We hire out mobility equipment to rehab clinics and to people at home, and we need a sit-to-stand walking wheelchair. It's an electric wheelchair that lifts its user off the seat in a harness, so that he can walk inside it with his weight carried, and then sits him down again. Plan on 150 a year. Ours get hard use: kerbs, vans, disinfectant, rain, and a new user every few weeks. Our depot must be able to swap worn parts with hand tools.

Users are 150 to 180 cm tall and weigh up to 100 kg. Getting up should take a minute at most. Nothing may cross the floor in front of the feet. Seated, it should do 5 km/h and 12 km on a charge, climb and hold on an 8 degree ramp, roll over 30 mm thresholds, and drive straight through a door 800 mm wide and 2 m high. Walking is for level floors, at a slow pace. It must not go over backwards, seated or with someone hanging in it. Somebody will stand on one footplate (1,000 N) or push himself up on the armrests (500 N each), so it has to take that.

It's to be a 24 V machine with 500 W of drive power. It must charge from the chargers we already own: 29.4 V, 2 A, three-pin XLR. I want 47 kg at most without the user, because two people load it into the van. A carer must be able to recline the back by hand and leave it at any angle. The user needs a stop button within reach. If the battery or the electronics die while someone is up, one carer has to get him down within two minutes.

# The design

**Getting a person up and over his feet**

I start with the lift. A standing hip is about 0.53 of body height above the floor, so 954 mm for a 180 cm user. On a seat about 520 mm high it sits near 600 mm. That is 354 mm of rise, and the harness has slack to take up first, so I give the carriage 490 mm.

Two vertical columns would do that, but they lift straight up. Seated, the harness hooks are only about 98 mm ahead of the drive axle. At full height, 1,900 mm above the axle, a tilt of under 3 degrees would bring them over it. I choose two swinging arms, 445 mm between pivots, which go from 16 degrees below level to 56 above. They carry the hooks some 290 mm forward as they rise, to about 390 mm ahead of the axle.

The back, armrests and seat ride on the arms' rear ends and must stay nearly upright. A second arm outside the first would widen the chair, so the levelling goes inside the 80 mm arm, as two 8 mm steel links on opposite cranks. The worst case is a 100 kg user propped on the front of the armrests at full lift: 490 N a side, 420 mm ahead of the hub, or 206 N m. The links' lines pass 22 mm to either side of the hub, so two links share it at 206/0.044 = 4.7 kN each. One link alone would see 9.4 kN, and it buckles near 7 kN. Each rear pin is eccentric by 0.5 mm, so the fitter can take up the errors before he clamps it.

The seat needs no motor. It hangs on the hub axis and is held by two 181 mm links to fixed stays. Seated, it is tipped up about 8 degrees at the front. As the hub rises it swings through some 105 degrees and ends hanging behind the legs.

**Lifting force, and what happens when power fails**

User and carriage weigh about 115 kg, or 1.13 kN. At the worst point this load rises 1.72 mm for each millimetre of actuator stroke, so each of the two actuators pushes 1.13 × 1.72/2 = 0.97 kN. I rate them at 1.8 kN. A 160 rpm gear motor drives a Tr14 x 3 screw through 28 and 32 teeth: 140 rpm × 3 mm = 7 mm/s, and 303 mm of stroke takes 43 s.

A greased thread may or may not hold by itself. Without any friction the load would turn the screw with 970 × 3/2π = 0.46 N m, so a wrap-spring brake of 1 N m sits on each screw. Six lithium cells in the controller's cover can run both sides down together, without the main pack or the controller, while a button is held. At 18 V instead of 24 that takes about a minute. A hexagon on each motor shaft is the last resort.

**An open floor**

With nothing allowed across the front, the base is a U. Each side has a 60 x 30 mm beam rising forward at 40 degrees, a milled apex, a 55 x 20 mm front leg and a milled foot. Two cross tubes and the battery close the rear. The front legs stand 488 mm apart. Every joint then carries moment by itself. Two M8 screws clamp it, and two hardened 5 mm dowels, 45 or 51 mm apart, locate it and take the twist.

The casters could still reach in: one that swings across stands 54 + 98 = 152 mm inside its stem. So the controller allows a lift only if the chair has just rolled 300 mm forward. A caster turned 170 degrees the wrong way needs 54 × ln(tan 85°/tan 5°) = 263 mm to trail again within 10 degrees. While the user is up, backing is barred; to back away from a wall he is sat down first.

The drive mounts are the hardest of these. I take 520 N on a drive wheel and three times that at a kerb. The wheel stands 88 mm behind the beam's end, so it bends the joint with 1.56 × 88 = 137 N m. The motor plate therefore has a cheek that runs up the beam's inner side and is screwed into both webs.

**Driving**

I size the drives for 154 kg all up, since my own mass sum comes to 54 kg. An 8 degree ramp takes 210 N, and rolling about 23 N more. On wheels of 118 mm radius that is 13.8 N m each. A direct hub motor for that torque would be heavy. A 250 W motor of 1.18 N m with a 15:1 helical stage gives 17 N m rated and 30 at peak. The wheel turns at 135 rpm, which is 6 km/h. The 3 N m brake on the motor becomes 45 N m at the wheel, against 12.4 on the ramp.

The tyres are solid foam, because hired chairs get punctures. Seven cells in series suit the 29.4 V charger, and 10.4 Ah holds about 250 Wh.

**Rollers that are there only when needed**

With a user hanging, anti-tip rollers have to land early. At 235 mm behind the axle and 16 mm off the floor they touch at 4 degrees. Fixed there, they would ground at the foot of an 8 degree ramp and lift the drive wheels. So each roller's arm slides 175 mm in a square tube under the motor, moved by a small self-locking actuator. The lift switch runs the rollers out first, and reed switches bar the lift until both are out. Seated, they lie beside the tyres and land at 20 degrees.

A reclined user moves the weight back too, so the controller also runs the rollers out when the back leaves upright, and before it switches itself off. It leaves them in on slopes over 3 degrees: at the foot of a ramp they would lift the drive wheels, and the brakes with them. For the same reason the seated chair drives only once they are in again. The 300 mm before a lift are the exception: once the lift switch is pressed the rollers stay out, and the chair may roll that far with them out, at 2 km/h at most and on slopes under 3 degrees. Running out takes 9 s. A label on the push bar therefore forbids reclining on a ramp, and tells the carer to lean the back a little and wait for both rollers before going on.

**Back, armrests and harness**

The overhead arms are 12.7 mm plate. Half the user, 490 N on a lever of 239 mm, bends one with 117 N m at its lowest slot. That is about 40 MPa.

The back turns 90 degrees on the carriers. Two gas springs lock at any angle as soon as the lever on the push bar is let go. A sensor bars lift and drives unless the back is upright. The stop button stands beside the left wrist. It feeds both the main relay and the brakes, so pressing it opens the one and closes the others, whatever the controller does.

**Making 150 a year**

That number doesn't pay for casting dies, so the frame is sawn from extruded profiles, cut from plate by laser or milled. Beams and legs have screw ports, so their milled ends need only tapping and reaming. Flat parts use stock plate thicknesses. The seat stays, feet and motor plates are cut from 7075-T6, which yields at about 480 MPa. In 6061-T6, at 270, the stay's neck would have only 270/200 = 1.35 in hand, and the feet would yield locally in the corners of their windows. Pins are turned, and the loaded crank pins are hardened and ground.

Footplates, mudguards and the controller's shells are moulded. The footplates are glass-filled nylon with ribs underneath. The actuator covers, the joystick pod and the small boxes are printed in PA12. Motors, the drives' gear sets, brakes, gas springs, tyres and harness are bought.

**Cables, assembly and service**

The joystick and charging leads run inside the left beam and the left arm, with loops at both pivots. They are threaded with their contacts crimped on, and the plug housings are clicked on afterwards. Each lift actuator has an in-line plug.

The rear tray is built first, from the cross tubes and their brackets. It takes the beams, and they take the front frames. Then come drives, casters, battery and controller, the carriage as one unit, the arms and the actuators. The links' eyes are guided onto their pins, and later rebushed, through windows under the arm covers. To renew the battery, the right mudguard and the end lid come off and the pack is drawn out by a strap.

**Against the brief**

- Users of 150 to 180 cm: met, the hooks rise about 475 mm against 354.
- User of 100 kg: to be tested, and every lift is to be proof-loaded. I estimate 150 MPa in the apex with 100 kg hanging, and close to 200 in the seat stay's neck if the lift starts with the user on the seat's front edge.
- Up within a minute: met at 24 V, 52 s, of which the rollers take 9 to run out and the lift 43. Rolling 300 mm forward first adds about a second. Folding up the footplates has to fit into the rollers' 9 s. After a recline or a switch-off the rollers are out already and stay out for that roll; run in and out again, they would make it 9 + 1 + 52 = 62 s. With a nearly empty pack it will be close, and is to be tested. Down without power within two minutes: about one minute, to be tested.
- 5 km/h: met, 6. Ramp of 8 degrees: met, 13.8 of 17 N m, and the brakes hold it.
- Thresholds of 30 mm: to be tested. It needs a run-up: from rest, a drive wheel takes 520 × 0.079 = 41 N m to climb 30 mm, against 30 at peak. Unless the buyer accepts a run-up, the drives need 41/30 = 1.37 times the torque, from stronger motors and drivers.
- 12 km: to be tested. At 14 Wh/km I expect about 18.
- Door: met, 690 mm over the actuators' pivot caps and about 1,560 mm high when seated. Raised, the chair is 2,040 mm high and won't pass a 2 m door.
- Clear floor: met in part, with no bar, once the footplates are folded up by hand, and with casters that trail while the user walks forward. In a turn on the spot one swings across, though, and reaches 152 mm to either side of its stem, both into the walking space and beyond the chair's width.
- Not tipping backwards: to be tested. I put the balance point with a hanging user at about 6 degrees, against rollers that land at 4. Lifting and raised driving are barred on slopes over 3 degrees. Uphill the rollers may then land only at 3 + 4 = 7, past the balance point. With the arms level, the user's load is 1,545 × tan 7° - 95 = 95 mm behind the axle by then, and the rollers stand 235 behind it. The chair would lean on them until a carer pushes it down again, so the slope limit must come down below 6 - 4 = 2 degrees. Seated, the fully reclined back is the case to try, with the rollers out and, as with an empty pack, with them in. On a ramp only the label guards against it, so the balance there has to be worked out and the back needs a lock for slopes.
- 1,000 N on a footplate: to be tested. I expect about 150 MPa in its lug, and locally more than 270 in the corners of the foot's window, where the 7075-T6 yields at 480. The plate's nylon knuckles have still to be worked out, and so has whether the empty chair tips forward: the load stands 825 - 636 = 189 mm ahead of trailing casters.
- 500 N on an armrest: met, about 115 MPa in the carrier with the load at mid-length and 140 with it at the front end, where 6061-T6 yields at 270.
- 24 V, 500 W and the charger: met, with two 250 W motors, 7 × 4.2 = 29.4 V and a three-pin XLR socket for 2 A.
- 47 kg: missed. The sum is about 54 kg, and the two lift actuators alone make 5 of it.
- Recline at any angle: met. The back ends about 250 mm above the seat, so it makes no bed.
- Stop button within reach: met, it is on the left armrest, 465 mm ahead of the hub, and rises with the user.
- Slow walking pace: met, held to 2 km/h.
- Hard use, with kerbs and vans: not shown. The frame's fatigue has to be worked out.
- Rain and disinfectant: gaskets and sealed bearings, to be tested. The boards' varnish isn't in the model yet.
- Depot repairs: missed in part. The units come off with hand tools, but bearings and pins are pressed in and tyres are bonded, so these need a press or are changed with the part that holds them. The depot would therefore have to stock drive wheels with tyres, caster wheels with tyres and bearings, and every other part that holds a pressed bearing, bush or pin with these already in it, and the buyer has yet to agree.

One more risk stays open: if both end screws of a motor plate work loose, its cheek comes close to 270 MPa with all the weight on the rollers. 6061-T6 would yield there; the 7075-T6 is at 270/480 = 56% of its yield. Those screws belong on the depot's check list, and the cheek's stress at a kerb without them has to be worked out.

**Still open**

The model that follows settles none of these, and they hold up its release.

1. The peak in the feet's windows has to be worked out.
2. Turning on the spot still swings one caster in, to 304 - 152 = 152 mm from the middle, and whether wide steps clear it has to be tried. To meet the brief, the raised chair must be kept from tight turns.
3. At 54 kg the chair should be loaded up a ramp under its own power. The buyer has to say whether his vans can carry one, or 7 kg must come off.
4. The lower slope limit, the back's lock and the boards' varnish are still missing.
5. The footplates' knuckles, the empty chair's balance with someone on a footplate, the reclined chair's balance on a ramp, the frame's fatigue and the cheek's stress at a kerb have to be worked out.
6. The buyer has to say whether he accepts a run-up at thresholds and the depot's stock of parts.

design.py (build123d, millimetres) builds the pieces and their assembly, and ends with product, the parts list, where each made piece names the folder of its shop programs. Its other words: bodies: what moves as one, the first standing still; joins: how the copies of a body hold; joints: a tree, each at 0 in the pose drawn; stops: copies that meet at the end of a range; loops: pins that close a linkage; couples: gears, screws, belts and cables; rolls: how it runs on the floor; cables: drawn only; order: each copy with the way it comes from, and how far; show: about six seconds of the product at work; along: threaded on before the wire is fixed; carries: the load of its use; yearly: how many are made in a year; spec: the ratings, loads, sizes and flows of such a product; drives: what moves each axis; tools: tool points with their payload. Part 1 of 6:

FILE: design.py
"""Sit-to-stand walking wheelchair: two rear drives, two lift actuators, a seat that folds away and an overhead harness.

x points to the rear, y to the user's right, z up; the origin lies on the floor under the drive axle.
Sizes that end in _Y are distances from the middle plane.
"""

import functools
import math
from bisect import bisect
from collections import defaultdict, namedtuple
from contextlib import contextmanager
from itertools import accumulate

from build123d import *


PLATE_6, PLATE_8, PLATE_12, PLATE_16, PLATE_19 = 6.35, 7.94, 12.7, 15.88, 19.05  # stock plate
PRESS, RUN, DOWEL_GRIP = 0.04, 0.05, 0.02  # interference of a pressed pin, play of a running one, undersize of a dowel's hole
DRAFT, RIB_DRAFT = 1, 0.6  # on mouldings
EDGE, LEAD_IN = 1, 0.4  # chamfers round the milled frame plates, and at the mouths of fits
MAGNET, REED, BACK_SENSOR = (6, 3), (23, 14, 6), (8, 30)  # what senses the ends of the lift, the anti-tip arms and the back

# Drive wheels
TYRE_R, TYRE_W, TYRE_Y, TREAD_BLOCKS, TYRE_GRIP = 118, 55, 312, 40, 1.5
BEAD_H, BEAD_W = 2, 10  # a ring round each rim keeps its tyre on
RIM_R, RIM_INNER_R, RIM_W, SPOKE_T, SPOKES = 89, 81, 44, 8, 5
RIM_WALL = 4.5  # behind the spokes
RIM_HUB_R, RIM_HUB_RISE, FLANGE_D, WHEEL_SCREW_R, RIM_PILOT = 29, 2, 45, 16, 2
SPOKE_BAR = [(26, 3), (47, 12), (83, 10), (83, 16), (46, 18), (24, 9)]  # one prong of a forked spoke

# Beams: u runs from the axle up the beam, v square to it, upward
BEAM_ANGLE, BEAM_FROM, BEAM_TO, BEAM_H, BEAM_W, BEAM_Y, BEAM_WALL = 40, 115, 626, 60, 30, 254, 2.5
PORT_V, PORT_D, BEAM_WEB = 12.5, 6.8, 11  # two webs with ports for M8, in beam and leg alike
JOINT_DOWEL, DOWEL_SEAT, BEAM_DOWEL_V, LEG_DOWEL_V = (5, 16), 6.5, 25.5, 22.5  # two dowels set each joint of the side frames and carry its twist
DOWEL_RIB, DOWEL_PORT = 8.5, 4
BEAM_IN, BEAM_OUT = BEAM_Y - BEAM_W / 2, BEAM_Y + BEAM_W / 2
ACTUATOR_UV = (513, -PORT_V)
STAY_SCREWS = [(562, -PORT_V), (545, PORT_V), (531, -PORT_V)]
TRAY_SCREW_U, CHEEK_SCREW_U = 136, 190  # the upper pair holds the motor plate's cheek too
TRAY_SCREWS = [(u, v) for u in (TRAY_SCREW_U, CHEEK_SCREW_U) for v in (-PORT_V, PORT_V)]
GUARD_SCREWS, GUARD_T = [(146, PORT_V), (174, PORT_V)], 3
LOOM_IN_U, LOOM_OUT_U, DRIVER_U = 222, 440, 311

# Apex, front leg and foot
FRAME_Y, FRAME_T, END_WALL = 244, 20, 10
FRAME_OUT = FRAME_Y + FRAME_T
SHOULDER, HUB_R = (-477, 651), 38  # the lift arm's pivot
LEG_TOP, LEG_ANGLE, LEG_L, LEG_H = (-541, 517), 217.5, 302, 55
LEG_SLOT, LEG_SLOT_FIRST, LEG_SLOT_PITCH = (62, 14), 61, 89
FOOT, FOOT_W = (-840, 180), 65  # the foot's lower front corner
LUG_X, LUG_SCREW_Z, LUG_SLOT_Z, LUG_SLOT_H = 15, 46, 17.5, 11
BRACKET_SCREW_X, BRACKET_SCREW_Z = -101, (14, 44)
BRACKET_DOWEL_X, BRACKET_DOWEL_Z = -109, (6.5, 51.5)  # two dowels keep the caster's stem upright

# Casters
STEM_X, STEM_Y, TRAIL, CASTER_R, CASTER_W = -690, 304, 54, 98, 48
BRACKET_Z, BRACKET_H, BRACKET_R, STEM_RECESS, STEM_ROOT_D = 228, 58, 20, 14, 18
BRACKET_BEND = (-54, -44, 64)  # centre and radius of its outer curve
CROWN_Z, CROWN_T, CROWN_L, FORK_W, FORK_T = 224, 12, 44, 66, 6.5
CASTER_RIM_R, CASTER_RIM_INNER_R, CASTER_RIM_W, CASTER_HUB_R, CASTER_WEB = 60, 51, 38, 16, 22

# Footplates
HINGE_Y, HINGE_Z, HINGE_PIN, KNUCKLE_R, KNUCKLE_L, FOOTPLATE_UP = 229, 252, (8, 50), 12, 24, 97
FOOTPLATE_FRONT, FOOTPLATE_REAR, FOOTPLATE_L, FOOTPLATE_TOP, FOOTPLATE_T, FOOTPLATE_TILT = 92, 55, 184, -2, 20, 8
LUG_DEPTH, DISC_SPRING = 26, (16, 8.2, 0.6, 1.05)  # a disc spring each side of the lug keeps the plate where it is put, with 0.6 N m

# Drive units, z from the gear plate's inner face outward
GEAR_RATIO, MOTOR_U, HOUSING_L, HOUSING_U, HOUSING_V, HOUSING_FLAT = 15, 55, 52, 50, 52, 52
MOUNT_PITCH, MOTOR_PLATE_T = (92, 36), 10
# The motor plate is an angle: dowelled and screwed to the beam's end, with a cheek that reaches up the beam's inner side.
CHEEK_ROOT_W, CHEEK_TIP_W, CHEEK_T, CHEEK_ROOT_R, CHEEK_R, CHEEK_FILLET = 54, 42, 5, 12, 7, 4
CHEEK_PAD_L, CHEEK_PAD_H = 16, 4  # only this pad lies on the tray bracket, so that the cheek passes the lower screws' heads
CHEEK_WINDOWS, MOTOR_PLATE_NOTCH = [(140, 22), (165, 16)], 80  # the windows' places on the beam and their diameters
STATOR_D, STATOR_L, STATOR_SEAT, ROTOR_BORE, ROTOR_SHAFT_D = 85, 20, 31, 51, 15
PINION_TIP_D, WAVE_WASHER, MOTOR_LEAD_HOLE = 9.4, (27, 21, 0.3, 1), 8  # the wave washer's last size is its fitted height
TIE_SCREWS = [(24, 43), (24, -43), (-44, 22), (-44, -22)]
HOUSING_BORE, SHIELD_T, SHIELD_BORE, GEAR_PLATE_T, BRAKE_SCREW_R, MOTOR_LEAD = STATOR_D - 2.4, 8, 20, 12, 28, (37.5, 0)
BRAKE_SEAT = (10, 4)  # the rotor's tail, and the flat on which the brake disc slides
SHIELD_SEAT, SHIELD_BOSS, PLATE_POCKET = 4, (36, 7.5), (32, 9, 36.5, 57)  # the pockets' diameter, depth, circle and pitch
CASE_R, CASE_INNER_R, CASE_DEPTH, CASE_FLOOR, CASE_RIB, CASE_H, CASE_SCREW_R = 64, 55, 19, 4, 6, 37, 59.5
FLANGE_Z, FLANGE_T, OUTPUT_KEY_Z, OUTPUT_KEY = 52, 7, 21, (5, 12, 5.5)  # the key's width, length and floor

# Anti-tips: an arm slides in each square tube. A small actuator holds it in for kerbs and ramps, and runs it out before the lift rises.
TIP_TUBE, TIP_TUBE_WALL, TIP_TUBE_Y, TIP_TUBE_X, TIP_SCREW_PITCH = 25.4, 2.9, 254, (-146, 100), 22
TIP_ROLLER, TIP_ROLLER_D, TIP_ROLLER_W = (60, 41), 50, 19.5  # run in, the rollers lie beside the tyres and pass a 40 mm step with them
TIP_STROKE, TIP_ARM_FROM, TIP_ARM_H, TIP_GROOVE = 175, -131, 19, (10.5, 3)  # run out, they land at 4 degrees of tilt, before a hanging user passes the axle
TIP_MAGNET_X, TIP_STAY_FOOT, TIP_STAY_X = -121, 26, (44, 72)
TIP_EYE_X, TIP_EYE_W, TIP_CASE, TIP_ROD_D = (-135, 108), 10, (18, 20), 9  # the actuator lies along the tube's inner side

# Tray, battery and controller
TRAY_Y, TRAY_FRONT_U, TRAY_TOP_V = BEAM_IN - PLATE_8, 150, 122
CROSS_U, CROSS_W, CROSS_H, CROSS_PORTS = (120, 60), 40, 26, (26, 12)
BATTERY_U, BATTERY_W, BATTERY_H, BATTERY_L, BATTERY_WALL, BATTERY_LAND = 101, 140, 48, 456, 2.5, 9.5
BATTERY_LID_T, BATTERY_PORTS, BATTERY_SCREW_Y, GASKET_T, GASKET_GAP = 2.28, (130, 38), 214, 1, 0.8
PACK, PACK_SOCKET, FOAM_STRIP, FOAM_BLOCK = (95, 21, 410), (-20, 190), (25, 9, 400), (60, 20, 32)
PULL_STRAP, SUPPLY_HOLE, SUPPLY_D = (15, 19, 21), (50, 197), 18  # the pack's lead leaves through the case's underside, by a hole that passes its plug
CONTROL_U, CONTROL_W, CONTROL_L, CONTROL_BASE_H, CONTROL_H, SHELL = 128, 84, 370, 28, 88, 2.5
CONTROL_SCREW, LOOM_HOLE = (-22, 166), (25, 167)
SKIRT_T, SKIRT_LAP, SKIRT_PLAY, SEAL_T, SEAL_GAP, DRAIN_D = 1.6, 5, 0.35, 3, 2.4, 2.5  # the cover laps over the base and a foam gasket
MAIN_BOARD, MAIN_BOARD_HOLES, BOSS_H, BOARD_T = (74, 110), (66, 102), 8, 1.6
MODULE, MODULE_Y = (66, 92, 26), 107
LOWER_BUTTON, LOWER_BUTTON_Z, COVER_CLAMP = (18, 24, 7), 58, (20, 3.2)  # on both ends of the cover
RESERVE, RESERVE_SCREW_Y = (36, 106, 18), 59  # cells for lowering the lift without the pack
DRIVER_BOX, DRIVER_SCREW_X, LIFT_BOARD, LIFT_BOARD_HOLE_X = (114, 30, 35), 49, (84, 22), 38
DRIVER_BASE_T, BUNG_PITCH, FOAM_SEAL_T, FOAM_SEAL_GAP = 2, 6.4, 1.5, 1  # driver boxes and joystick pod are shut on foam gaskets

# Lift arms
ARM_L, ARM_ANGLE, ARM_SEATED, RISE = 445, 21.5, -16, 490
ARM_H, ARM_T, ARM_WALL, ARM_Y, ARM_CAP, TONGUE = 80, 22, 2.5, 265, 42, 35
ARM_SCREW_X, ARM_SCREW_Z, ARM_COVER_X, ARM_COVER_T = (55, 69), 15.5, -28, 2.4
PIVOT_D, PIVOT_HEAD, PIN_ROOT_L = 16, (24, 5), 15
PIVOT_ROOT_L, KEEPER_ANGLE, KEEPER_R = 17.5, 16, 7  # a set screw in a groove keeps the pivot pin in the apex
# Two level links in each arm, on opposite cranks, share the carriage's pitch: one of them is always in tension.
FRONT_CRANK, REAR_CRANK = (23, 106), (25, 112)  # radius and angle of the upper link's cranks
CRANK_ROOT, CRANK_D, CRANK_COLLAR, LEVEL_Y, LINK_ROOM = 14, 10, 18, 268, 11.6
ECCENTRIC, ECCENTRIC_SOCKET = 0.5, 4  # each link's rear pin is turned until it meets its eye, and then clamped
EYE_BUSH, EYE_WINDOW, PIVOT_BOSS = (12, 7), (24, 15), 23  # the eyes are guided onto their pins, and rebushed, through the windows

# Carriers and back, from the hub along the leaning back
LEAN, CARRIER_Y, CARRIER_T, CARRIER_TOP, CARRIER_BEAM_Z, CARRIER_TIP, CARRIER_TIP_T = 7.5, FRAME_OUT - PLATE_16, PLATE_16, 183, 146, -444, 7
ROD_PIN, RECLINE, POST_TAIL, STOP_D = (12, 160), (-14, 163), (-14, 111), 12
RECLINE_RANGE, RECLINE_SPIGOT, ROD_ROOT, PIN_SEAT = 90, 12, 14, 6
# A lockable gas spring behind each carrier holds the back at any angle and lifts it again; both lock as soon as the lever on the push bar is let go.
STRUT_ANCHOR, STRUT_CRANK, STRUT_LOBE_R = (-292, 157), (67, -52), 13  # the crank's radius and angle on the post
STRUT_TUBE, STRUT_ROD_D, STRUT_EYE, STRUT_HEAD = (22, 166), 10, (20, 10), (14, 28)
STRUT_PIN_D, STRUT_PIN_HEAD, RING_NUT, RELEASE_DROP = 10, (16, 2.5), (11, 9, 9, 2), 34  # the ring on each post's tail guides a release cable
SENSOR_ANGLE, SENSOR_GAP, SENSOR_LUG = 60, 1, (17, 24, 8)  # the sensor faces the gas spring's eye, which comes to it only when the back is upright
POST_Y, POST_W, POST_TOP, POST_PIN, BACK_BAR = 206.3, 40, (48, 532), (20, 510), (-19, 271)
POST_OUT = POST_Y + PLATE_12
BLOCK_Y = POST_OUT + 1.5  # a bush's flange and its play
STOP_PIN = (RECLINE[0] + (POST_W + STOP_D) / 2, RECLINE[1] - (POST_W + STOP_D) / 2)
STRAP_Z, STRAP_W, STRAP_T, SLOT_W = (218, 318, 417), 50, 0.8, 14
HOOK_HOLES, HOOK_HOLE_D = [(-220, 990), (-166, 992), (-111, 988)], 20
SHAFT_D, SHAFT_SEAT, BAR, BAR_SCREW_Y = 15.875, 24, 20, 150
RECLINE_LABEL = (80, 0.3)  # on the push bar, beside the release lever
PAD_X, PAD_L, PAD_W, PAD_H, PAD_SCREWS = -74, 410, 50, 30, (-150, -380, -425)
CARRIER_CHORD, CLIP_X, CLIP_W, CLIP_T, CLIP_REACH = 8, -262, 14, 1.4, 20
PAD_PLATE = (-436, -92, 32)  # from, to, width
POD_X, POD_BAR, LIFT_SWITCH_X = -515, (-592, -366, 24), -499
POD_POSTS, STICK_X, POD_TOP, POD_BOARD_Z, POD_BOARD, POD_RISE = (13, 64), 37, 64, 13, (62, 50), 9
POD_NOSE_SCREW = (138, 64, 70)  # its place, its head's seat and the post's foot
STOP_X, STOP_IN, STOP_POT, STOP_FOOT, STOP_SCREW_PITCH, STOP_BODY_L = -465, 47, (33, 28, -20, 20), (30, 8), 18, 28  # the stop button stands beside the user's left wrist

# Seat: x along it from the hub, y downward
RAIL_N, RAIL_W, RAIL_L, SEAT_BARS, SEAT_BAR_N = 90, 36, 437, (90, 204, 318, 432), 98
SEAT_PIN, STAY_PIN_UV, SEAT_LINK_L = (268, 88), (455, 246), 181
LINK_PIN_L, LINK_PIN_HEAD = 9.3, (22, 2.8)
CUSHION_L, CUSHION_W, CUSHION_R, BOARD_PLY, FOAM_T, COVER_T, CUSHION_S = 398, 402, 25, 9, 36, 1, 255
CUSHION_ROWS = [s - CUSHION_S for s in SEAT_BARS[1:3]]

# Actuators: x along the tube from the foot pivot, y toward the motor
ACTUATOR_Y, COVER_HALF, BLOCK_HALF, COVER_FACE = 315, 27, 24, 3
OUTER_TUBE, OUTER_WALL, INNER_TUBE, INNER_WALL, OUTER_TO, INNER_L = 38.1, 1.6, 31.75, 2, 438, 363
GEAR_MODULE, SCREW_TEETH, MOTOR_TEETH, GEAR_W = 1.25, 32, 28, 12
GEAR_CENTRES = GEAR_MODULE * (SCREW_TEETH + MOTOR_TEETH) / 2
BLOCK_EYE, BLOCK_FOOT, BLOCK_TOP, LID_T, LID_SPIGOT, BLOCK_SPAN = 14, 12, 42, 8, 16, (-31, 59)
LID_SCREWS = [(y, s * z) for y, z in ((-25.5, 17), (51.5, 19.5)) for s in (-1, 1)]
LID_DOWELS = [(20, s * 18.5) for s in (-1, 1)]  # they set the gears' centres
HAND_HEX, HAND_ROOM = (6, 8), (14, 11)  # a socket on the motor shaft's hexagon winds the lift down without power
SCREW_D, SCREW_LEAD, SCREW_TO, PISTON_L, NUT_PINS = 14, 3, 418, 14, (12, 10.4)
NUT_SPIGOT, SAFETY_NUT = 27, (22, 8)  # the bronze nut's thread is cut wide: it runs unloaded until the acetal one has worn by 0.5
SCREW_COLLAR, LOAD_BRAKE = (16, 58), (26, 20, 11)  # the screw's plain collar, and the wrap-spring brake on it
THRUST_WASHER, END_PLAY = (30, 16.2, 1.5), 0.2  # between gear and lid: it carries a pull on the rod
GEAR_X = BLOCK_TOP - END_PLAY - THRUST_WASHER[2] - GEAR_W
DUCT, DUCT_WALL, LIMIT_STRIP = (9, 3), 1.3, (8, 345)  # the limit switches lie in a duct under the outer tube, clear of all that slides
TUBE_PLAY = 0.25  # a side, on what goes into a tube's raw bore
ROD_END, ROD_END_X, COLLAR, COLLAR_X = 36, (-14, 20), 44, (428, 444)
COVER_OUTLINE = [(-30, 8, 42), (-7, -39, 42), (70, -36, 5), (83, 11, 6), (131, 11, 14), (179, -45, 5), (187, -45, 3), (187, 30, 5), (168, 38, 10), (159, 64, 6), (-17, 64, 34)]
COVER_TAPER = (60, 2)  # from there on the inner half falls away by so many degrees, to pass the arm
COVER_SCREWS = [(177, -30), (174, 26), (60, -29), (0, 54)]
LEAD_SOCKET_Y = 22

# Harness, from the hook holes
HOOK_Y, HOOK_L, HOOK_WIRE, RING_W, RING_H, RING_WIRE = POST_Y - PLATE_12 / 2, 100, 8, 56, 50, 5
VEST_X, VEST, VEST_R, VEST_T, VEST_Z, WAIST_H, STRAP_ANGLE = -83, (216, 296), 90, 12, (-740, -590, -515), 55, 18
HOOK_R, HOOK_GATE, HOOK_DROP = 16, (-72, -30), 20.2
CHEST_Z, BELT_TAIL = -650, (42, 120)

BEARINGS = {"608": (8, 22, 7), "6001": (12, 28, 8), "6003": (17, 35, 10), "6201": (12, 32, 10)}
RING_GRIP, RING_PLAY = 0.01, 0.02  # interference of a bearing's pressed ring, play of an outer ring that slides into its seat
CIRCLIPS = {10: (9.6, 1, 1.8, 3.3), 12: (11.5, 1, 2.1, 3.3), 28: (29.4, 1.2, -2.9, -4.8)}  # DIN 471 and 472: groove, thickness, and how far back and lugs stand out of it
PITCH = {3: 0.5, 4: 0.7, 5: 0.8, 6: 1, 8: 1.25}
CLEAR = {3: 3.4, 4: 4.5, 5: 5.5, 6: 6.6, 8: 9}
PX, NX, PY, NY, PZ, NZ = (1, 0, 0), (-1, 0, 0), (0, 1, 0), (0, -1, 0), (0, 0, 1), (0, 0, -1)
ON = (Align.CENTER, Align.CENTER, Align.MIN)


# ---------------------------------------------------------------- places worked out from the sizes

def polar(r, angle, start=(0, 0)):
    return (start[0] + r * math.cos(math.radians(angle)), start[1] + r * math.sin(math.radians(angle)))


def turned(point, angle, start=(0, 0)):
    return polar(point[1], angle + 90, polar(point[0], angle, start))


def heading(a, b):
    return math.degrees(math.atan2(b[1] - a[1], b[0] - a[0]))


def less(a, b):
    return (a[0] - b[0], a[1] - b[1])


def on_beam(u, v):
    return turned((-u, v), -BEAM_ANGLE, (0, TYRE_R))


def knee(a, ra, b, rb):
    """The pin that joins a link of ra from a to a link of rb from b, to the left of a-b."""
    d = math.dist(a, b)
    return polar(ra, heading(a, b) + math.degrees(math.acos((ra * ra + d * d - rb * rb) / (2 * ra * d))), a)


def actuator_length(arm_angle):
    hub = polar(ARM_L, arm_angle, SHOULDER)
    crank = knee(hub, REAR_CRANK[0], LEVEL_FRONT, LEVEL_L)
    crank = polar(REAR_CRANK[0], 2 * heading(hub, LEVEL_FRONT) - heading(hub, crank), hub)
    return math.dist(ACTUATOR_FOOT, turned(ROD_PIN, heading(hub, crank) - REAR_CRANK[1] - LEAN, hub))


HUB = polar(ARM_L, ARM_ANGLE, SHOULDER)
LEVEL_SIDES = {"Level link": 1, "Lower level link": -1}
LEVEL_PINS = {name: [polar(way * r, angle, centre) for (r, angle), centre in ((FRONT_CRANK, SHOULDER), (REAR_CRANK, HUB))] for name, way in LEVEL_SIDES.items()}
LEVEL_FRONT = LEVEL_PINS["Level link"][0]
LEVEL_L, LOWER_LEVEL_L = (math.dist(*pins) for pins in LEVEL_PINS.values())
ECCENTRIC_ROOTS = [polar(way * (REAR_CRANK[0] - ECCENTRIC), REAR_CRANK[1], HUB) for way in LEVEL_SIDES.values()]
STRUT_END, STRUT_Y = polar(*STRUT_CRANK, RECLINE), (POST_OUT + CARRIER_Y) / 2
STRUT_L, STRUT_ANGLE = math.dist(STRUT_ANCHOR, STRUT_END), heading(STRUT_ANCHOR, STRUT_END)
ACTUATOR_FOOT, ACTUATOR_TOP = on_beam(*ACTUATOR_UV), turned(ROD_PIN, -LEAN, HUB)
ACTUATOR_L, ACTUATOR_ANGLE = math.dist(ACTUATOR_FOOT, ACTUATOR_TOP), heading(ACTUATOR_FOOT, ACTUATOR_TOP)
ARM_RAISED = math.degrees(math.asin(math.sin(math.radians(ARM_SEATED)) + RISE / ARM_L))
STROKE = [round(actuator_length(a) - ACTUATOR_L, 1) for a in (ARM_SEATED, ARM_RAISED)]
STAY_PIN = on_beam(*STAY_PIN_UV)
LINK_PIN = knee(HUB, math.hypot(*SEAT_PIN), STAY_PIN, SEAT_LINK_L)
SEAT_ANGLE = heading(HUB, LINK_PIN) - heading((0, 0), SEAT_PIN)
LEG_BOTTOM = polar(LEG_L, LEG_ANGLE, LEG_TOP)
MOTOR_AXIS = on_beam(MOTOR_U, 0)
HOOK = turned(HOOK_HOLES[0], -LEAN, HUB)
RING_TOP = -HOOK_L + HOOK_WIRE + 1.8
RING_BAR = RING_TOP - RING_H


# ---------------------------------------------------------------- outlines and holes

def closed(arcs):
    """A face from (start, middle, end) arcs, joined by straight lines."""
    edges = []
    for (a, m, b), after in zip(arcs, arcs[1:] + arcs[:1]):
        if math.dist(a, b) > 1e-6:
            edges.append(Edge.make_three_point_arc(a, m, b))
        if math.dist(b, after[0]) > 1e-6:
            edges.append(Edge.make_line(b, after[0]))
    face = Face(Wire(edges))
    return face if face.normal_at().Z > 0 else -face


def rounded(corners):
    """A polygon of (x, y) or (x, y, corner radius)."""
    arcs = []
    for before, here, after in zip(corners[-1:] + corners[:-1], corners, corners[1:] + corners[:1]):
        r, come = (here[2] if len(here) > 2 else 0), heading(before, here)
        turn = (heading(here, after) - come + 180) % 360 - 180
        side = math.copysign(90, turn)
        start = polar(-r * math.tan(math.radians(abs(turn) / 2)), come, here)
        centre = polar(r, come + side, start)
        arcs.append((start, polar(r, come - side + turn / 2, centre), polar(r, come - side + turn, centre)))
    return closed(arcs)


def wrapped(circles):
    """The outline of a band laid anticlockwise round circles (x, y, radius); a negative radius is a hollow."""
    ways = [heading(a, b) - math.degrees(math.asin((b[2] - a[2]) / math.dist(a[:2], b[:2]))) for a, b in zip(circles, circles[1:] + circles[:1])]
    arcs = []
    for (x, y, r), come, go in zip(circles, ways[-1:] + ways[:-1], ways):
        turn = (go - come) % 360 if r > 0 else -((come - go) % 360)
        arcs.append(tuple(polar(r, come - 90 + turn * k / 2, (x, y)) for k in range(3)))
    return closed(arcs)


def slot(a, b, width):
    return wrapped([(*a, width / 2), (*b, width / 2)])


def window(x0, x1, y0, y1, r):
    return rounded([(x0, y0, r), (x1, y0, r), (x1, y1, r), (x0, y1, r)])


def pierced(outline, *openings):
    with BuildSketch() as sketch:
        add(outline)
        add(list(openings), mode=Mode.SUBTRACT)
    return sketch.sketch


def disc(d, at=(0, 0)):
    return Face(Wire.make_circle(d / 2, Plane((*at, 0))))


def raise_up(outline, z0, z1, mode=Mode.ADD):
    """Extrudes an outline from z0 to z1 in the part being built."""
    extrude(Pos(0, 0, z0) * outline, amount=z1 - z0, dir=PZ, mode=mode)


def drafted(outline, z0, z1, draft=DRAFT, mode=Mode.ADD):
    """As raise_up, narrowing from z0 to z1."""
    prisms = [Solid.extrude_taper(face, (0, 0, abs(z1 - z0)), draft) for face in outline.faces()]
    add([Pos(0, 0, z0) * (p if p.center().Z * (z1 - z0) > 0 else p.mirror(Plane.XY)) for p in prisms], mode=mode)


def spin(profile, mode=Mode.ADD):
    """Revolves (radius, z) corners about z in the part being built."""
    revolve(Plane.XZ * rounded(profile), Axis.Z, mode=mode)


def break_edges(part, *ends):
    chamfer([e for k in ends for e in part.faces().filter_by(Plane.XY).group_by(Axis.Z)[k].edges()], EDGE)


def bearing_seat(size, sliding=False):
    """Diameter and depth; the outer ring is pressed in, or slides in if the bearing comes on its shaft."""
    return BEARINGS[size][1] + (RING_PLAY if sliding else -RING_GRIP), BEARINGS[size][2]


Drilled = namedtuple("Drilled", "at way d depth fit blind sink")


def plain(at, way, d, depth, sink=0, blind=False):
    return Drilled(at, way, d, depth, "drill", blind, sink)


def tapped(at, way, m, depth, blind=True):
    return Drilled(at, way, m, depth, "tap", blind, 0)


def reamed(at, way, d, depth, blind=False):
    return Drilled(at, way, d, depth, "ream", blind, d + 2 * LEAD_IN)


def bored(at, way, d, depth, lead_in=LEAD_IN):
    """A flat-bottomed seat."""
    return Drilled(at, way, d, depth, "bore", True, lead_in and d + 2 * lead_in)


def recess(at, way, d, depth):
    return Drilled(at, way, d, depth, "mill", True, 0)


def drill(holes):
    """Cuts a table of holes in the part being built; threads are drawn at their major diameter."""
    tools = []
    for h in holes:
        r = h.d / 2
        mouth = [(h.sink / 2, 0), (r, h.sink / 2 - r)] if h.sink else [(r, 0)]
        end = [(0, h.depth)]
        if h.blind and h.fit == "tap":
            core, deep = r - PITCH[h.d] / 2, h.depth + 2 * PITCH[h.d]
            end = [(core, h.depth), (core, deep), (0, deep + 0.6 * core)]
        elif h.blind and h.fit in ("drill", "ream"):
            end = [(0, h.depth + 0.6 * r)]
        section = Plane.XZ * rounded([(0, 0), *mouth, (r, h.depth), *end])
        tools.append(Plane(h.at, z_dir=h.way) * Solid.revolve(section, 360, Axis.Z))
    add(tools, mode=Mode.SUBTRACT)


def drilled(blank, holes):
    with BuildPart() as piece:
        add(blank)
        drill(holes)
    return piece.part


def flat_piece(outline, thickness, holes=()):
    with BuildPart() as piece:
        raise_up(outline, 0, thickness)
        if holes:
            drill(holes)
    return piece.part


def chamfered_plate(outline, thickness, holes):
    with BuildPart() as piece:
        raise_up(outline, 0, thickness)
        break_edges(piece, 0, -1)
        drill(holes)
    return piece.part


def turned_piece(profile, holes=()):
    with BuildPart() as piece:
        spin(profile)
        if holes:
            drill(holes)
    return piece.part


def length_of(section, x0, x1, mode=Mode.ADD):
    """A length of a profile along x, in the part being built."""
    extrude(Plane.YZ.offset(x0) * section, amount=x1 - x0, dir=PX, mode=mode)


def sleeve(outer, inner, length, c=0.3):
    return [(inner / 2, 0), (outer / 2 - c, 0), (outer / 2, c), (outer / 2, length - c), (outer / 2 - c, length), (inner / 2, length)]


def square_tube(size, wall, r):
    h, i = size / 2, size / 2 - wall
    return pierced(window(-h, h, -h, h, r), window(-i, i, -i, i, max(r - wall, 0)))


def other_hand(part):
    return mirror(part, Plane.XZ)


# ---------------------------------------------------------------- sculpted bodies

def section_wire(x, y0, y1, z0, z1, n, mid, slope, side):
    """The outline across x: y0 to y1 wide at height mid, z0 to z1 high; n is 2 for an ellipse, 6 nearly square."""
    y, half, edges = (y0 + y1) / 2, (y1 - y0) / 2, []
    for high in (z1 - mid, z0 - mid):
        if abs(high) < 1e-6:
            edges.append(Edge.make_line((x, y1, mid), (x, y0, mid)))
            continue
        lean = min(slope * abs(high), 0.6 * half)
        turns = [k * math.pi / 400 for k in range(401)]
        rise = [abs(math.sin(t)) ** (2 / n) if 0 < k < 400 else 0 for k, t in enumerate(turns)]
        fine = [Vector(x, y + (half - lean * r) * math.copysign(abs(math.cos(t)) ** (2 / n), math.cos(t)), mid + high * r) for t, r in zip(turns, rise)]
        run = [0, *accumulate((b - a).length for a, b in zip(fine, fine[1:]))]
        spots = [(bisect(run, s := run[-1] * k / 12) - 1, s) for k in range(1, 12)]
        points = [fine[0], *(fine[i] + (fine[i + 1] - fine[i]) * ((s - run[i]) / (run[i + 1] - run[i])) for i, s in spots), fine[-1]]
        ways = [Vector(0, -lean, way * high).normalized() * (run[-1] / 12) for way in (1, -1)]
        edges.append(Edge.make_spline(points, ways, parameters=list(range(13)), scale=False))
    return Wire([edges[side < 0], Edge.make_line((x, y0, mid), (x, y1, mid))] if side else edges)


def domed(row, depth):
    x, y0, y1, z0, z1, n, mid = row
    return [(x + depth * (1 - math.sqrt(1 - f * f)), y0 * f, y1 * f, mid + (z0 - mid) * f, mid + (z1 - mid) * f, n, mid)
            for f in (0.12, 0.2, 0.3, 0.4, 0.5, 0.6, 0.7, 0.8, 0.87, 0.93, 0.97, 0.99, 1)]


def evened(rows):
    """Rows at even steps, on curves through the given ones that never overshoot."""
    steps = [math.hypot(b[0] - a[0], max(abs(v - u) for u, v in zip(a[1:5], b[1:5]))) for a, b in zip(rows, rows[1:])]
    rates = [[(v - u) / h for u, v in zip(a, b)] for a, b, h in zip(rows, rows[1:], steps)]
    slopes = [rates[0], *([2 * p * q / (p + q) if p * q > 0 else 0 for p, q in zip(a, b)] for a, b in zip(rates, rates[1:])), rates[-1]]
    out, count = [], min(max(round(sum(steps) / 8), 20), 50)
    for i in range(count):
        s, k = i * sum(steps) / (count - 1), 0
        while k < len(steps) - 1 and s > steps[k]:
            s, k = s - steps[k], k + 1
        t, h = s / steps[k], steps[k]
        out.append([(1 + 2 * t) * (1 - t) ** 2 * a + t * (1 - t) ** 2 * h * p + t * t * (3 - 2 * t) * b + t * t * (t - 1) * h * q
                    for a, b, p, q in zip(rows[k], rows[k + 1], slopes[k], slopes[k + 1])])
    return out


def laid(rows, domes, wall=0):
    if wall:
        near = [(rows[max(k - 1, 0)], rows[min(k + 1, len(rows) - 1)]) for k in range(len(rows))]
        rows = [(r[0], *(r[i] + wall * math.hypot(1, (b[i] - a[i]) / (b[0] - a[0])) * (1 if i % 2 else -1) for i in range(1, 5)), *r[5:]) for r, (a, b) in zip(rows, near)]
    first, last = (rows[0][0] + wall, *rows[0][1:]), (rows[-1][0] - wall, *rows[-1][1:])
    return evened(domed(first, domes[0] - wall) + rows[1:-1] + domed(last, wall - domes[1])[::-1])


def lofted(rows, domes, side, wall=0, draft=0):
    """The half above (side 1) or below (-1) the parting of a body through rows (x, y0, y1, z0, z1, n, parting); with wall, the room in it."""
    rows = [(*r[:6], r[6] - side * bool(wall)) for r in laid(rows, domes, wall)]
    return Solid.make_loft([section_wire(*r, math.tan(math.radians(draft)), side) for r in rows])


# ---------------------------------------------------------------- side frames

def webbed_section(height, width, dowel_v, cells):
    """cells are the corners of the rooms beyond one web."""
    h, w, middle = height / 2, width / 2 - BEAM_WALL, PORT_V - BEAM_WEB / 2
    rooms = [rounded([(s * v, z, r) for v, z, r in cell]) for cell in cells for s in (-1, 1)]
    ports = [disc(d, (s * v, 0)) for d, v in ((PORT_D, PORT_V), (DOWEL_PORT, dowel_v)) for s in (-1, 1)]
    return pierced(window(-h, h, -width / 2, width / 2, 2), window(-middle, middle, -w, w, 1.5), *rooms, *ports)


def beam_section():
    web, wall, w, rib = PORT_V + BEAM_WEB / 2, BEAM_H / 2 - BEAM_WALL, BEAM_W / 2 - BEAM_WALL, DOWEL_RIB / 2
    half = [(web, w, 1.5), (wall, w, 1.5), (wall, rib, 1), (BEAM_DOWEL_V - rib, rib, 4)]
    return webbed_section(BEAM_H, BEAM_W, BEAM_DOWEL_V, [[*half, *[(v, -z, r) for v, z, r in half[::-1]]]])


def dowel_port(at, way):
    return reamed(at, way, JOINT_DOWEL[0] + DOWEL_GRIP, JOINT_DOWEL[1] - DOWEL_SEAT + 1.5, blind=True)


def dowel_seat(at, angle):
    return reamed((*at, FRAME_T / 2), (*polar(1, angle), 0), JOINT_DOWEL[0] - DOWEL_GRIP, DOWEL_SEAT + 0.8, blind=True)


BEAM_HOLES = [
    *[tapped((u, v, 0), way, 8, depth, False) for u, way, depth in ((BEAM_FROM, PX, 17.5), (BEAM_TO, NX, 26)) for v in (-PORT_V, PORT_V)],
    *[dowel_port((u, v, 0), way) for u, way in ((BEAM_FROM, PX), (BEAM_TO, NX)) for v in (-BEAM_DOWEL_V, BEAM_DOWEL_V)],
    *[tapped((u, v, -BEAM_W / 2), PZ, 6, BEAM_W / 2, False) for u, v in STAY_SCREWS + TRAY_SCREWS],
    *[tapped((u, v, BEAM_W / 2), NZ, 5, BEAM_W / 2, False) for u, v in GUARD_SCREWS],
    reamed((*ACTUATOR_UV, BEAM_W / 2), NZ, PIVOT_D, BEAM_W),
    *[plain((DRIVER_U + x, BEAM_H / 2, 0), NY, 2.8, BEAM_H / 2 - BEAM_DOWEL_V + DOWEL_RIB / 2 + 0.5) for x in (-DRIVER_SCREW_X, DRIVER_SCREW_X)],
    plain((LOOM_IN_U, 0, -BEAM_W / 2), PZ, 20, BEAM_WALL + 1, blind=True),  # cable ways, wide enough for the leads' plugs
    plain((DRIVER_U, BEAM_H / 2, 0), NY, 16, BEAM_H / 2 - 5),
    plain((LOOM_OUT_U, -BEAM_H / 2, 0), PY, 16, BEAM_H / 2 - 5)]


@functools.cache
def make_right_beam():
    with BuildPart() as beam:
        length_of(beam_section(), BEAM_FROM, BEAM_TO)
        drill(BEAM_HOLES)
    return beam.part


def make_left_beam():
    return other_hand(make_right_beam())


def leg_section():
    web, wall, w, rib = PORT_V + BEAM_WEB / 2, LEG_H / 2 - BEAM_WALL, FRAME_T / 2 - BEAM_WALL, DOWEL_RIB / 2
    return webbed_section(LEG_H, FRAME_T, LEG_DOWEL_V, [[(web, s * rib, 1), (wall, s * rib, 1), (wall, s * w, 1), (web, s * w, 1)] for s in (-1, 1)])


LEG_HOLES = [hole for x, way in ((0, PX), (LEG_L, NX)) for s in (-1, 1) for hole in (tapped((x, s * PORT_V, 0), way, 8, 20, False), dowel_port((x, s * LEG_DOWEL_V, 0), way))]


def leg_slots():
    with BuildSketch() as slots:
        with Locations([(LEG_SLOT_FIRST + k * LEG_SLOT_PITCH, 0) for k in range(3)]):
            SlotOverall(*LEG_SLOT)
    return slots.sketch


def make_front_leg():
    slots = leg_slots()
    with BuildPart() as leg:
        length_of(leg_section(), 0, LEG_L)
        extrude(slots, amount=FRAME_T, both=True, mode=Mode.SUBTRACT)
        drill(LEG_HOLES)
    return leg.part


def apex_beam(along, across):
    return less(on_beam(BEAM_TO + along, across), SHOULDER)


def apex_leg(back, across):
    return less(turned((-back, -across), LEG_ANGLE, LEG_TOP), SHOULDER)


APEX_HOLES = [
    bored((0, 0, FRAME_T), NZ, PIVOT_D, PIVOT_ROOT_L), *[bored((*less(front, SHOULDER), FRAME_T), NZ, CRANK_ROOT, PIN_ROOT_L + 0.5) for front, _ in LEVEL_PINS.values()],
    tapped((*polar(HUB_R, KEEPER_ANGLE), FRAME_T - PIVOT_ROOT_L / 2), (*polar(-1, KEEPER_ANGLE), 0), 6, HUB_R - PIVOT_D / 2 + 3, False),
    *[plain((*apex_beam(0, v), FRAME_T / 2), (*polar(1, 180 - BEAM_ANGLE), 0), d, END_WALL + 1) for v, d in ((-PORT_V, CLEAR[8]), (0, 11), (PORT_V, CLEAR[8]))],
    *[plain((*apex_leg(0, v), FRAME_T / 2), (*polar(-1, LEG_ANGLE), 0), CLEAR[8], END_WALL + 1) for v in (-PORT_V, PORT_V)],
    *[dowel_seat(at, angle) for s in (-1, 1) for at, angle in ((apex_beam(0, s * BEAM_DOWEL_V), 180 - BEAM_ANGLE), (apex_leg(0, s * LEG_DOWEL_V), LEG_ANGLE + 180))]]


@functools.cache
def make_left_apex():
    outline = wrapped([(*apex_beam(0, -BEAM_H / 2), 0), (*apex_beam(0, BEAM_H / 2), 0), (29, -66, -33), (0, 0, HUB_R), (42, -75, 120),
                       (*apex_leg(0, LEG_H / 2), 0), (*apex_leg(0, -LEG_H / 2), 0), (-34, -171, -18)])
    lower = rounded([(*apex_leg(END_WALL, -22.5), 3.5), (-33, -137, 6), (*apex_beam(END_WALL, -23), 3.5), (*apex_beam(END_WALL, 23), 3.5),
                     (-14, -92, 20), (-18, -78, 3.5), (-68, -78, 3.5), (*apex_leg(END_WALL, 22.5), 3.5)])
    upper = rounded([(-70, -70, 3.5), (-17, -70, 3.5), (-12, -38, 3.5), (-32, -26, 30), (-42, -2, 3.5), (-66, -35, 70)])
    with BuildPart() as apex:
        raise_up(pierced(outline, lower, upper), 0, FRAME_T)
        break_edges(apex, 0, -1)
        drill(APEX_HOLES)
    return apex.part


def make_right_apex():
    return other_hand(make_left_apex())


def foot_leg(on, across):
    return less(turned((on, -across), LEG_ANGLE, LEG_BOTTOM), FOOT)


FOOT_HOLES = [
    *[plain((STEM_X + BRACKET_SCREW_X - FOOT[0], BRACKET_Z + z - FOOT[1], 0), PZ, CLEAR[8], FRAME_T, 18) for z in BRACKET_SCREW_Z],
    *[reamed((STEM_X + BRACKET_DOWEL_X - FOOT[0], BRACKET_Z + z - FOOT[1], FRAME_T), NZ, JOINT_DOWEL[0] - DOWEL_GRIP, DOWEL_SEAT + 0.8, blind=True) for z in BRACKET_DOWEL_Z],
    tapped((LUG_X, LUG_SCREW_Z, 0), PZ, 6, FRAME_T, False),
    tapped((LUG_X - 2, 0, FRAME_T / 2), PY, 6, LUG_SLOT_Z - LUG_SLOT_H / 2, False),
    *[plain((*foot_leg(0, v), FRAME_T / 2), (*polar(1, LEG_ANGLE), 0), CLEAR[8], END_WALL + 1) for v in (-PORT_V, PORT_V)],
    *[dowel_seat(foot_leg(0, v), LEG_ANGLE) for v in (-LEG_DOWEL_V, LEG_DOWEL_V)]]


@functools.cache
def make_left_foot():
    low, high = LUG_SLOT_Z - LUG_SLOT_H / 2, LUG_SLOT_Z + LUG_SLOT_H / 2
    outline = rounded([(0, 0, 5), (FOOT_W, 0, 30), (FOOT_W, 95, 60), foot_leg(0, -LEG_H / 2), foot_leg(0, LEG_H / 2), (0, 142, 45),
                       (0, high, 2), (28, high, 5), (28, low, 5), (0, low, 2)])
    opening = rounded([(10, 110, 5), (50, 110, 3.5), (50, 119, 8), (*foot_leg(END_WALL, -22.5), 3.5), (*foot_leg(END_WALL, 22.5), 3.5), (10, 140, 34)])
    with BuildPart() as foot:
        raise_up(pierced(outline, opening), 0, FRAME_T)
        break_edges(foot, 0, -1)
        drill(FOOT_HOLES)
    return foot.part


def make_right_foot():
    return other_hand(make_left_foot())


# ---------------------------------------------------------------- casters and footplates

BRACKET_ROOT = FRAME_OUT - STEM_Y
BRACKET_HOLES = [
    bored((0, 0, 0), PZ, *bearing_seat("6001")), bored((0, 0, BRACKET_H), NZ, bearing_seat("6001")[0], STEM_RECESS + BEARINGS["6001"][2]),
    *[tapped((BRACKET_SCREW_X, BRACKET_ROOT, z), PY, 8, 17) for z in BRACKET_SCREW_Z],
    *[dowel_port((BRACKET_DOWEL_X, BRACKET_ROOT, z), PY) for z in BRACKET_DOWEL_Z]]


@functools.cache
def make_right_caster_bracket():
    outline = wrapped([(-119, BRACKET_ROOT, 0), (-87, BRACKET_ROOT, 0), (-62, -45, -25), (0, 0, BRACKET_R), BRACKET_BEND])
    cell = rounded([(-51, -15, 5), (-51, 15, 5), (-74, 12, 25), (-93, -3, 5), (-84, -18, 5), (-72, -15, 20)])
    with BuildPart() as bracket:
        raise_up(pierced(outline, cell, window(-47, -19, -15, 15, 5), disc(24)), 0, BRACKET_H)
        drill(BRACKET_HOLES)
    return bracket.part


def make_left_caster_bracket():
    return other_hand(make_right_caster_bracket())

def make_reflector():
    x, y, r = BRACKET_BEND
    with BuildPart() as strip:
        raise_up(pierced(wrapped([(0, 0, BRACKET_R + 1), (x, y, r + 1)]), wrapped([(0, 0, BRACKET_R), (x, y, r)])), -15, 15)
        extrude(Plane.XZ.offset(20) * slot((-92, 0), (-6, 0), 28), amount=50, dir=PY, mode=Mode.INTERSECT)
    return max(strip.solids(), key=lambda s: s.volume)


def make_stem_cap():
    with BuildPart() as cap:
        barbs = [corner for z in (-0.8, -2.6) for corner in ((13.4, z), (14.03, z), (14.03, z - 0.3), (13.4, z - 1.2))]
        spin([(0, 5), (17, 5, 4), (17, 0), (13.4, 0), *barbs, (13.4, -4), (12, -4), (12, 2.5), (0, 2.5)])
    return cap.part


STEM_TOP = BRACKET_Z + BRACKET_H - STEM_RECESS - CROWN_Z
STEM_COLLAR, STEM_ROOT = BRACKET_Z - CROWN_Z, CROWN_T - 0.3
STEM_HOLES = [tapped((0, 0, STEM_TOP), NZ, 6, 13), tapped((0, 0, -STEM_ROOT), PZ, 6, 13)]


def stem_profile(stock=0):
    """With stock, before grinding."""
    root, seat = (STEM_ROOT_D + PRESS) / 2, BEARINGS["6001"][0] / 2
    return [(0, -STEM_ROOT), (root - 0.5, -STEM_ROOT), (root + stock, 1 - STEM_ROOT), (root + stock, 0), (12, 0), (12, STEM_COLLAR / 2), (8.5, STEM_COLLAR / 2), (8.5, STEM_COLLAR),
            (seat + stock, STEM_COLLAR), (seat + stock, STEM_TOP - 0.5), (seat - 0.5, STEM_TOP), (0, STEM_TOP)]


def make_caster_stem():
    return turned_piece(stem_profile(), STEM_HOLES)


def fork_section():
    w, i, low = FORK_W / 2, FORK_W / 2 - FORK_T, CASTER_R - 15
    half = [(i, low), (w, low), (w, CROWN_Z - 13, 6), (w - 13, CROWN_Z, 6)]
    return rounded([*half, *[(-c[0], *c[1:]) for c in half[::-1]], (-i, CROWN_Z - CROWN_T, 9), (i, CROWN_Z - CROWN_T, 9)])


FORK_BLANK = (-CROWN_L / 2 - 1, TRAIL + 15)
FORK_HOLES = [reamed((0, 0, CROWN_Z), NZ, STEM_ROOT_D, CROWN_T), reamed((TRAIL, FORK_W / 2, CASTER_R), NY, BEARINGS["608"][0], FORK_W)]


def make_caster_fork():
    h = CROWN_L / 2
    side = wrapped([(-h, CROWN_Z + 1, 0), (30 - h, 180, 30), (TRAIL, CASTER_R, 14), (30 + h, 186, -30), (h, CROWN_Z + 1, 0)])
    slots = [Pos(x, z) * Rot(0, 0, -57) * window(-12, 12, -w, w, 3.5) for x, z, w in ((16, 157, 6.5), (37, 125, 5))]
    with BuildPart() as fork:
        length_of(fork_section(), *FORK_BLANK)
        extrude(Plane.XZ * pierced(side, *slots), amount=FORK_W, both=True, mode=Mode.INTERSECT)
        drill(FORK_HOLES)
    return fork.part


AXLE_BAR = 7.94  # 5/16 inch drawn bar, a sliding fit in the 608 bearings
AXLE_PROFILE = sleeve(AXLE_BAR, 0, FORK_W - 0.2)
AXLE_HOLES = [tapped((0, 0, 0), PZ, 5, 12), tapped((0, 0, FORK_W - 0.2), NZ, 5, 12)]
AXLE_SPACER_L = (FORK_W - CASTER_RIM_W) / 2 - FORK_T
AXLE_SPACER_PROFILE = sleeve(12, 8.1, AXLE_SPACER_L)
DISTANCE_SLEEVE_PROFILE = sleeve(12, 8.1, CASTER_RIM_W - 2 * BEARINGS["608"][2])


def make_caster_axle():
    return turned_piece(AXLE_PROFILE, AXLE_HOLES)


def make_axle_spacer():
    return turned_piece(AXLE_SPACER_PROFILE)


def make_distance_sleeve():
    return turned_piece(DISTANCE_SLEEVE_PROFILE)


def bead(r):
    """The top and the foot of one flank of the ring round a rim, from its middle."""
    return [(r + BEAD_H, BEAD_W / 2), (r, BEAD_W / 2 + BEAD_H)]


def caster_rim_profile():
    w, (d, b) = CASTER_RIM_W / 2, bearing_seat("608")
    half = [(9, w - b), (d / 2, w - b), (d / 2, w - 0.5), (d / 2 + 0.5, w), (CASTER_RIM_R - 1, w), (CASTER_RIM_R, w - 1), *bead(CASTER_RIM_R)[::-1]]
    return [*half, *[(r, -z) for r, z in half[::-1]]]


def make_caster_rim():
    with BuildSketch() as openings:
        Circle(CASTER_RIM_INNER_R - 1)
        Circle(CASTER_HUB_R + 5, mode=Mode.SUBTRACT)
        for k in range(SPOKES):
            add(Rot(0, 0, k * 360 / SPOKES) * rounded([(10, -9), (60, -2.5), (60, 2.5), (10, 9)]), mode=Mode.SUBTRACT)
        fillet(openings.vertices(), 3.5)
    recess = pierced(disc(2 * CASTER_RIM_INNER_R), disc(2 * CASTER_HUB_R))
    with BuildPart() as rim:
        spin(caster_rim_profile())
        raise_up(recess, CASTER_WEB / 2, CASTER_RIM_W, Mode.SUBTRACT)
        raise_up(recess, -CASTER_RIM_W, -CASTER_WEB / 2, Mode.SUBTRACT)
        extrude(openings.sketch, amount=CASTER_RIM_W, both=True, mode=Mode.SUBTRACT)
    return rim.part


def make_caster_tyre():
    w = CASTER_W / 2
    half = [*bead(CASTER_RIM_R - TYRE_GRIP), (CASTER_RIM_R - TYRE_GRIP, CASTER_RIM_W / 2), (CASTER_RIM_R + 10, w, 12), (CASTER_R, w, 21)]
    with BuildPart() as tyre:
        spin([*half, *[(c[0], -c[1], *c[2:]) for c in half[::-1]]])
        for r, z in ((97.7, 7), (93.5, 16), (97.7, -7), (93.5, -16)):
            with Locations((0, 0, z)):
                Torus(r, 1.2, mode=Mode.SUBTRACT)  # tread grooves
    return tyre.part


LUG_REACH = FRAME_Y - HINGE_Y
LUG_HOLES = [reamed((0, 0, PLATE_12), NZ, HINGE_PIN[0] - DOWEL_GRIP, PLATE_12), plain((LUG_REACH, FOOT[1] + LUG_SCREW_Z - HINGE_Z, PLATE_12 / 2), NX, CLEAR[6], LUG_DEPTH)]


def lug_outline():
    low = FOOT[1] + LUG_SLOT_Z - LUG_SLOT_H / 2 - HINGE_Z
    back = LUG_REACH - LUG_DEPTH
    return rounded([(back, 11, 11), (back, -36, 10), (LUG_REACH - 12, low, 3), (LUG_REACH + 16, low, 1), (LUG_REACH + 16, low + LUG_SLOT_H - 0.4, 1),
                    (LUG_REACH, low + LUG_SLOT_H - 0.4), (LUG_REACH, 11, 8)])


def make_footplate_lug():
    return flat_piece(lug_outline(), PLATE_12, LUG_HOLES)


FOOTPLATE_BASE, FOOTPLATE_WALL, LUG_GAP = -32, 3.4, PLATE_12 / 2 + 0.5  # the drafts start from the base
FOOTPLATE_RIBS = ((-64, *[s * (LUG_GAP + x) for s in (-1, 1) for x in (1.8, KNUCKLE_L - 1)]), (-58, -100, -142))
FOOTPLATE_HOLES = [plain((LUG_GAP + KNUCKLE_L + 1, 0, 0), NX, HINGE_PIN[0] + 0.2, HINGE_PIN[1] + 2)]


def make_disc_spring():
    """DIN 2093 B 16, drawn free: the knuckle flattens it by 0.2, which takes 270 N."""
    outer, inner, t, high = DISC_SPRING
    return turned_piece([(inner / 2, 0), (outer / 2, high - t), (outer / 2, high), (inner / 2, t)])


def footplate_level(depth):
    """The plane so far under the tread, which slopes up to the toes."""
    return Plane(Rot(0, FOOTPLATE_TILT, 0) * Pos(0, 0, FOOTPLATE_TOP - depth))


def footplate_plan():
    f, b, tip = -FOOTPLATE_FRONT, FOOTPLATE_REAR, -FOOTPLATE_L
    return rounded([(f + 14, 9, 8), (f - 6, -95, 300), (f + 8, tip, 12), (b - 4, tip, 12), (b + 4, -95, 400), (b - 8, 9, 8)])


def knuckles(wall=0):
    """Two knuckles with heels that stand against the foot; with wall, the rooms in them."""
    r, heel = KNUCKLE_R - wall, LUG_REACH - wall
    with BuildPart() as pair:
        length_of(rounded([(-r, r, r - 0.5), (-r - 0.5, FOOTPLATE_BASE), (heel + 0.05, FOOTPLATE_BASE), (heel - 0.15, -13 - wall / 3, 1), (r + 0.2, -8 - wall / 3, 1), (r, r, r - 0.5)]), -50, 50)
        with BuildSketch() as plan:
            with GridLocations(2 * LUG_GAP + KNUCKLE_L, 0, 2, 1):
                Rectangle(KNUCKLE_L - 2 * wall, 60)
        drafted(plan.sketch, FOOTPLATE_BASE, 20, RIB_DRAFT, Mode.INTERSECT)
    return pair.part


@functools.cache
def footplate_body():
    f, b, tip = -FOOTPLATE_FRONT, FOOTPLATE_REAR, -FOOTPLATE_L
    tread = rounded([(f + 28, -24, 6), (f + 14, -95, 200), (f + 24, tip + 18, 6), (b - 18, tip + 18, 6), (b - 14, -24, 6)])
    with BuildSketch() as pattern:
        for k in range(13):
            for way in (-1, 1):
                add(slot(((f + b) / 2 + 4 * way, -12 - 15 * k), ((f + b) / 2 + 70 * way, 26 - 15 * k), 4))
        add(tread, mode=Mode.INTERSECT)
    with BuildPart() as grooves:
        raise_up(pattern.sketch, FOOTPLATE_BASE, 20)
        split(bisect_by=footplate_level(1.2))
    pair = knuckles()
    with BuildPart() as plate:
        drafted(footplate_plan(), FOOTPLATE_BASE, 20)
        split(bisect_by=footplate_level(0), keep=Keep.BOTTOM)
        fillet(plate.faces().sort_by(Axis.Z)[-1].edges(), 4)
        add(grooves.part, mode=Mode.SUBTRACT)
        drafted(window(-LUG_GAP - 0.7, LUG_GAP + 0.7, -17.7, 30, 1), 20, FOOTPLATE_BASE, RIB_DRAFT, Mode.SUBTRACT)  # room for the lug
        add(pair)
        split(bisect_by=footplate_level(FOOTPLATE_T))
    return plate.part


@functools.cache
def footplate_moulding():
    """x along the hinge to the rear, y outward, z up."""
    end, wall = LUG_GAP + KNUCKLE_L, FOOTPLATE_WALL
    with BuildSketch() as cells:
        add(footplate_plan())
        offset(amount=-wall)
        add([window(-end, end, -KNUCKLE_R - 0.2, 30, 0), window(-LUG_GAP - wall, LUG_GAP + wall, -17 - wall, 0, 0)], mode=Mode.SUBTRACT)
        add([window(x - 1.1, x + 1.1, -200, 30, 0) for x in FOOTPLATE_RIBS[0]] + [window(-100, 100, y - 1.1, y + 1.1, 0) for y in FOOTPLATE_RIBS[1]], mode=Mode.SUBTRACT)
    with BuildPart() as rooms:
        drafted(cells.sketch, FOOTPLATE_BASE, 20, RIB_DRAFT)
        split(bisect_by=footplate_level(4), keep=Keep.BOTTOM)
    body, inside = footplate_body(), knuckles(wall)
    with BuildPart() as plate:
        add(body)
        add([rooms.part, inside], mode=Mode.SUBTRACT)
    return plate.part


@functools.cache
def make_right_footplate():
    return drilled(footplate_moulding(), FOOTPLATE_HOLES)


def make_left_footplate():
    return other_hand(make_right_footplate())


# ---------------------------------------------------------------- drive units and wheels

MOTOR_PLATE_Z = -HOUSING_L / 2 + BEAM_OUT - BEAM_Y  # the housing's middle, from the beam's
MOUNT_SPOTS = [(a * MOUNT_PITCH[0] / 2, b * MOUNT_PITCH[1] / 2) for a in (-1, 1) for b in (-1, 1)]
MOTOR_PLATE_U, MOTOR_PLATE_V = BEAM_FROM - MOTOR_PLATE_T, HOUSING_V + 1
CHEEK_FACE, CHEEK_SCREW_Z = TRAY_Y - BEAM_Y - MOTOR_PLATE_Z, CHEEK_SCREW_U - MOTOR_PLATE_U
CHEEK_BACK, CHEEK_TOP = CHEEK_FACE - CHEEK_PAD_H - CHEEK_T, CHEEK_SCREW_Z + CHEEK_PAD_L / 2
MOTOR_PLATE_HOLES = [*[plain((x, y, 0), PZ, CLEAR[6], MOTOR_PLATE_T) for x, y in MOUNT_SPOTS],
                     *[plain((v, -MOTOR_PLATE_Z, 0), PZ, CLEAR[8], MOTOR_PLATE_T, 18) for v in (-PORT_V, PORT_V)],
                     *[reamed((v, -MOTOR_PLATE_Z, MOTOR_PLATE_T), NZ, JOINT_DOWEL[0] - DOWEL_GRIP, DOWEL_SEAT + 0.8, blind=True) for v in (-BEAM_DOWEL_V, BEAM_DOWEL_V)],
                     *[plain((v, CHEEK_BACK, CHEEK_SCREW_Z), PY, CLEAR[6], CHEEK_T + CHEEK_PAD_H) for v in (-PORT_V, PORT_V)],
                     *[recess((0, CHEEK_BACK, u - MOTOR_PLATE_U), PY, d, CHEEK_T + 0.5) for u, d in CHEEK_WINDOWS]]


def motor_plate_section():
    y, front, pad = HOUSING_L / 2, CHEEK_BACK + CHEEK_T, CHEEK_TOP - CHEEK_PAD_L
    return rounded([(-y, 0), (y, 0), (y, MOTOR_PLATE_T), (front, MOTOR_PLATE_T, CHEEK_FILLET), (front, pad - CHEEK_PAD_H, CHEEK_FILLET), (CHEEK_FACE, pad),
                    (CHEEK_FACE, CHEEK_TOP), (CHEEK_BACK, CHEEK_TOP), (CHEEK_BACK, MOTOR_PLATE_T), (-y, MOTOR_PLATE_T)])
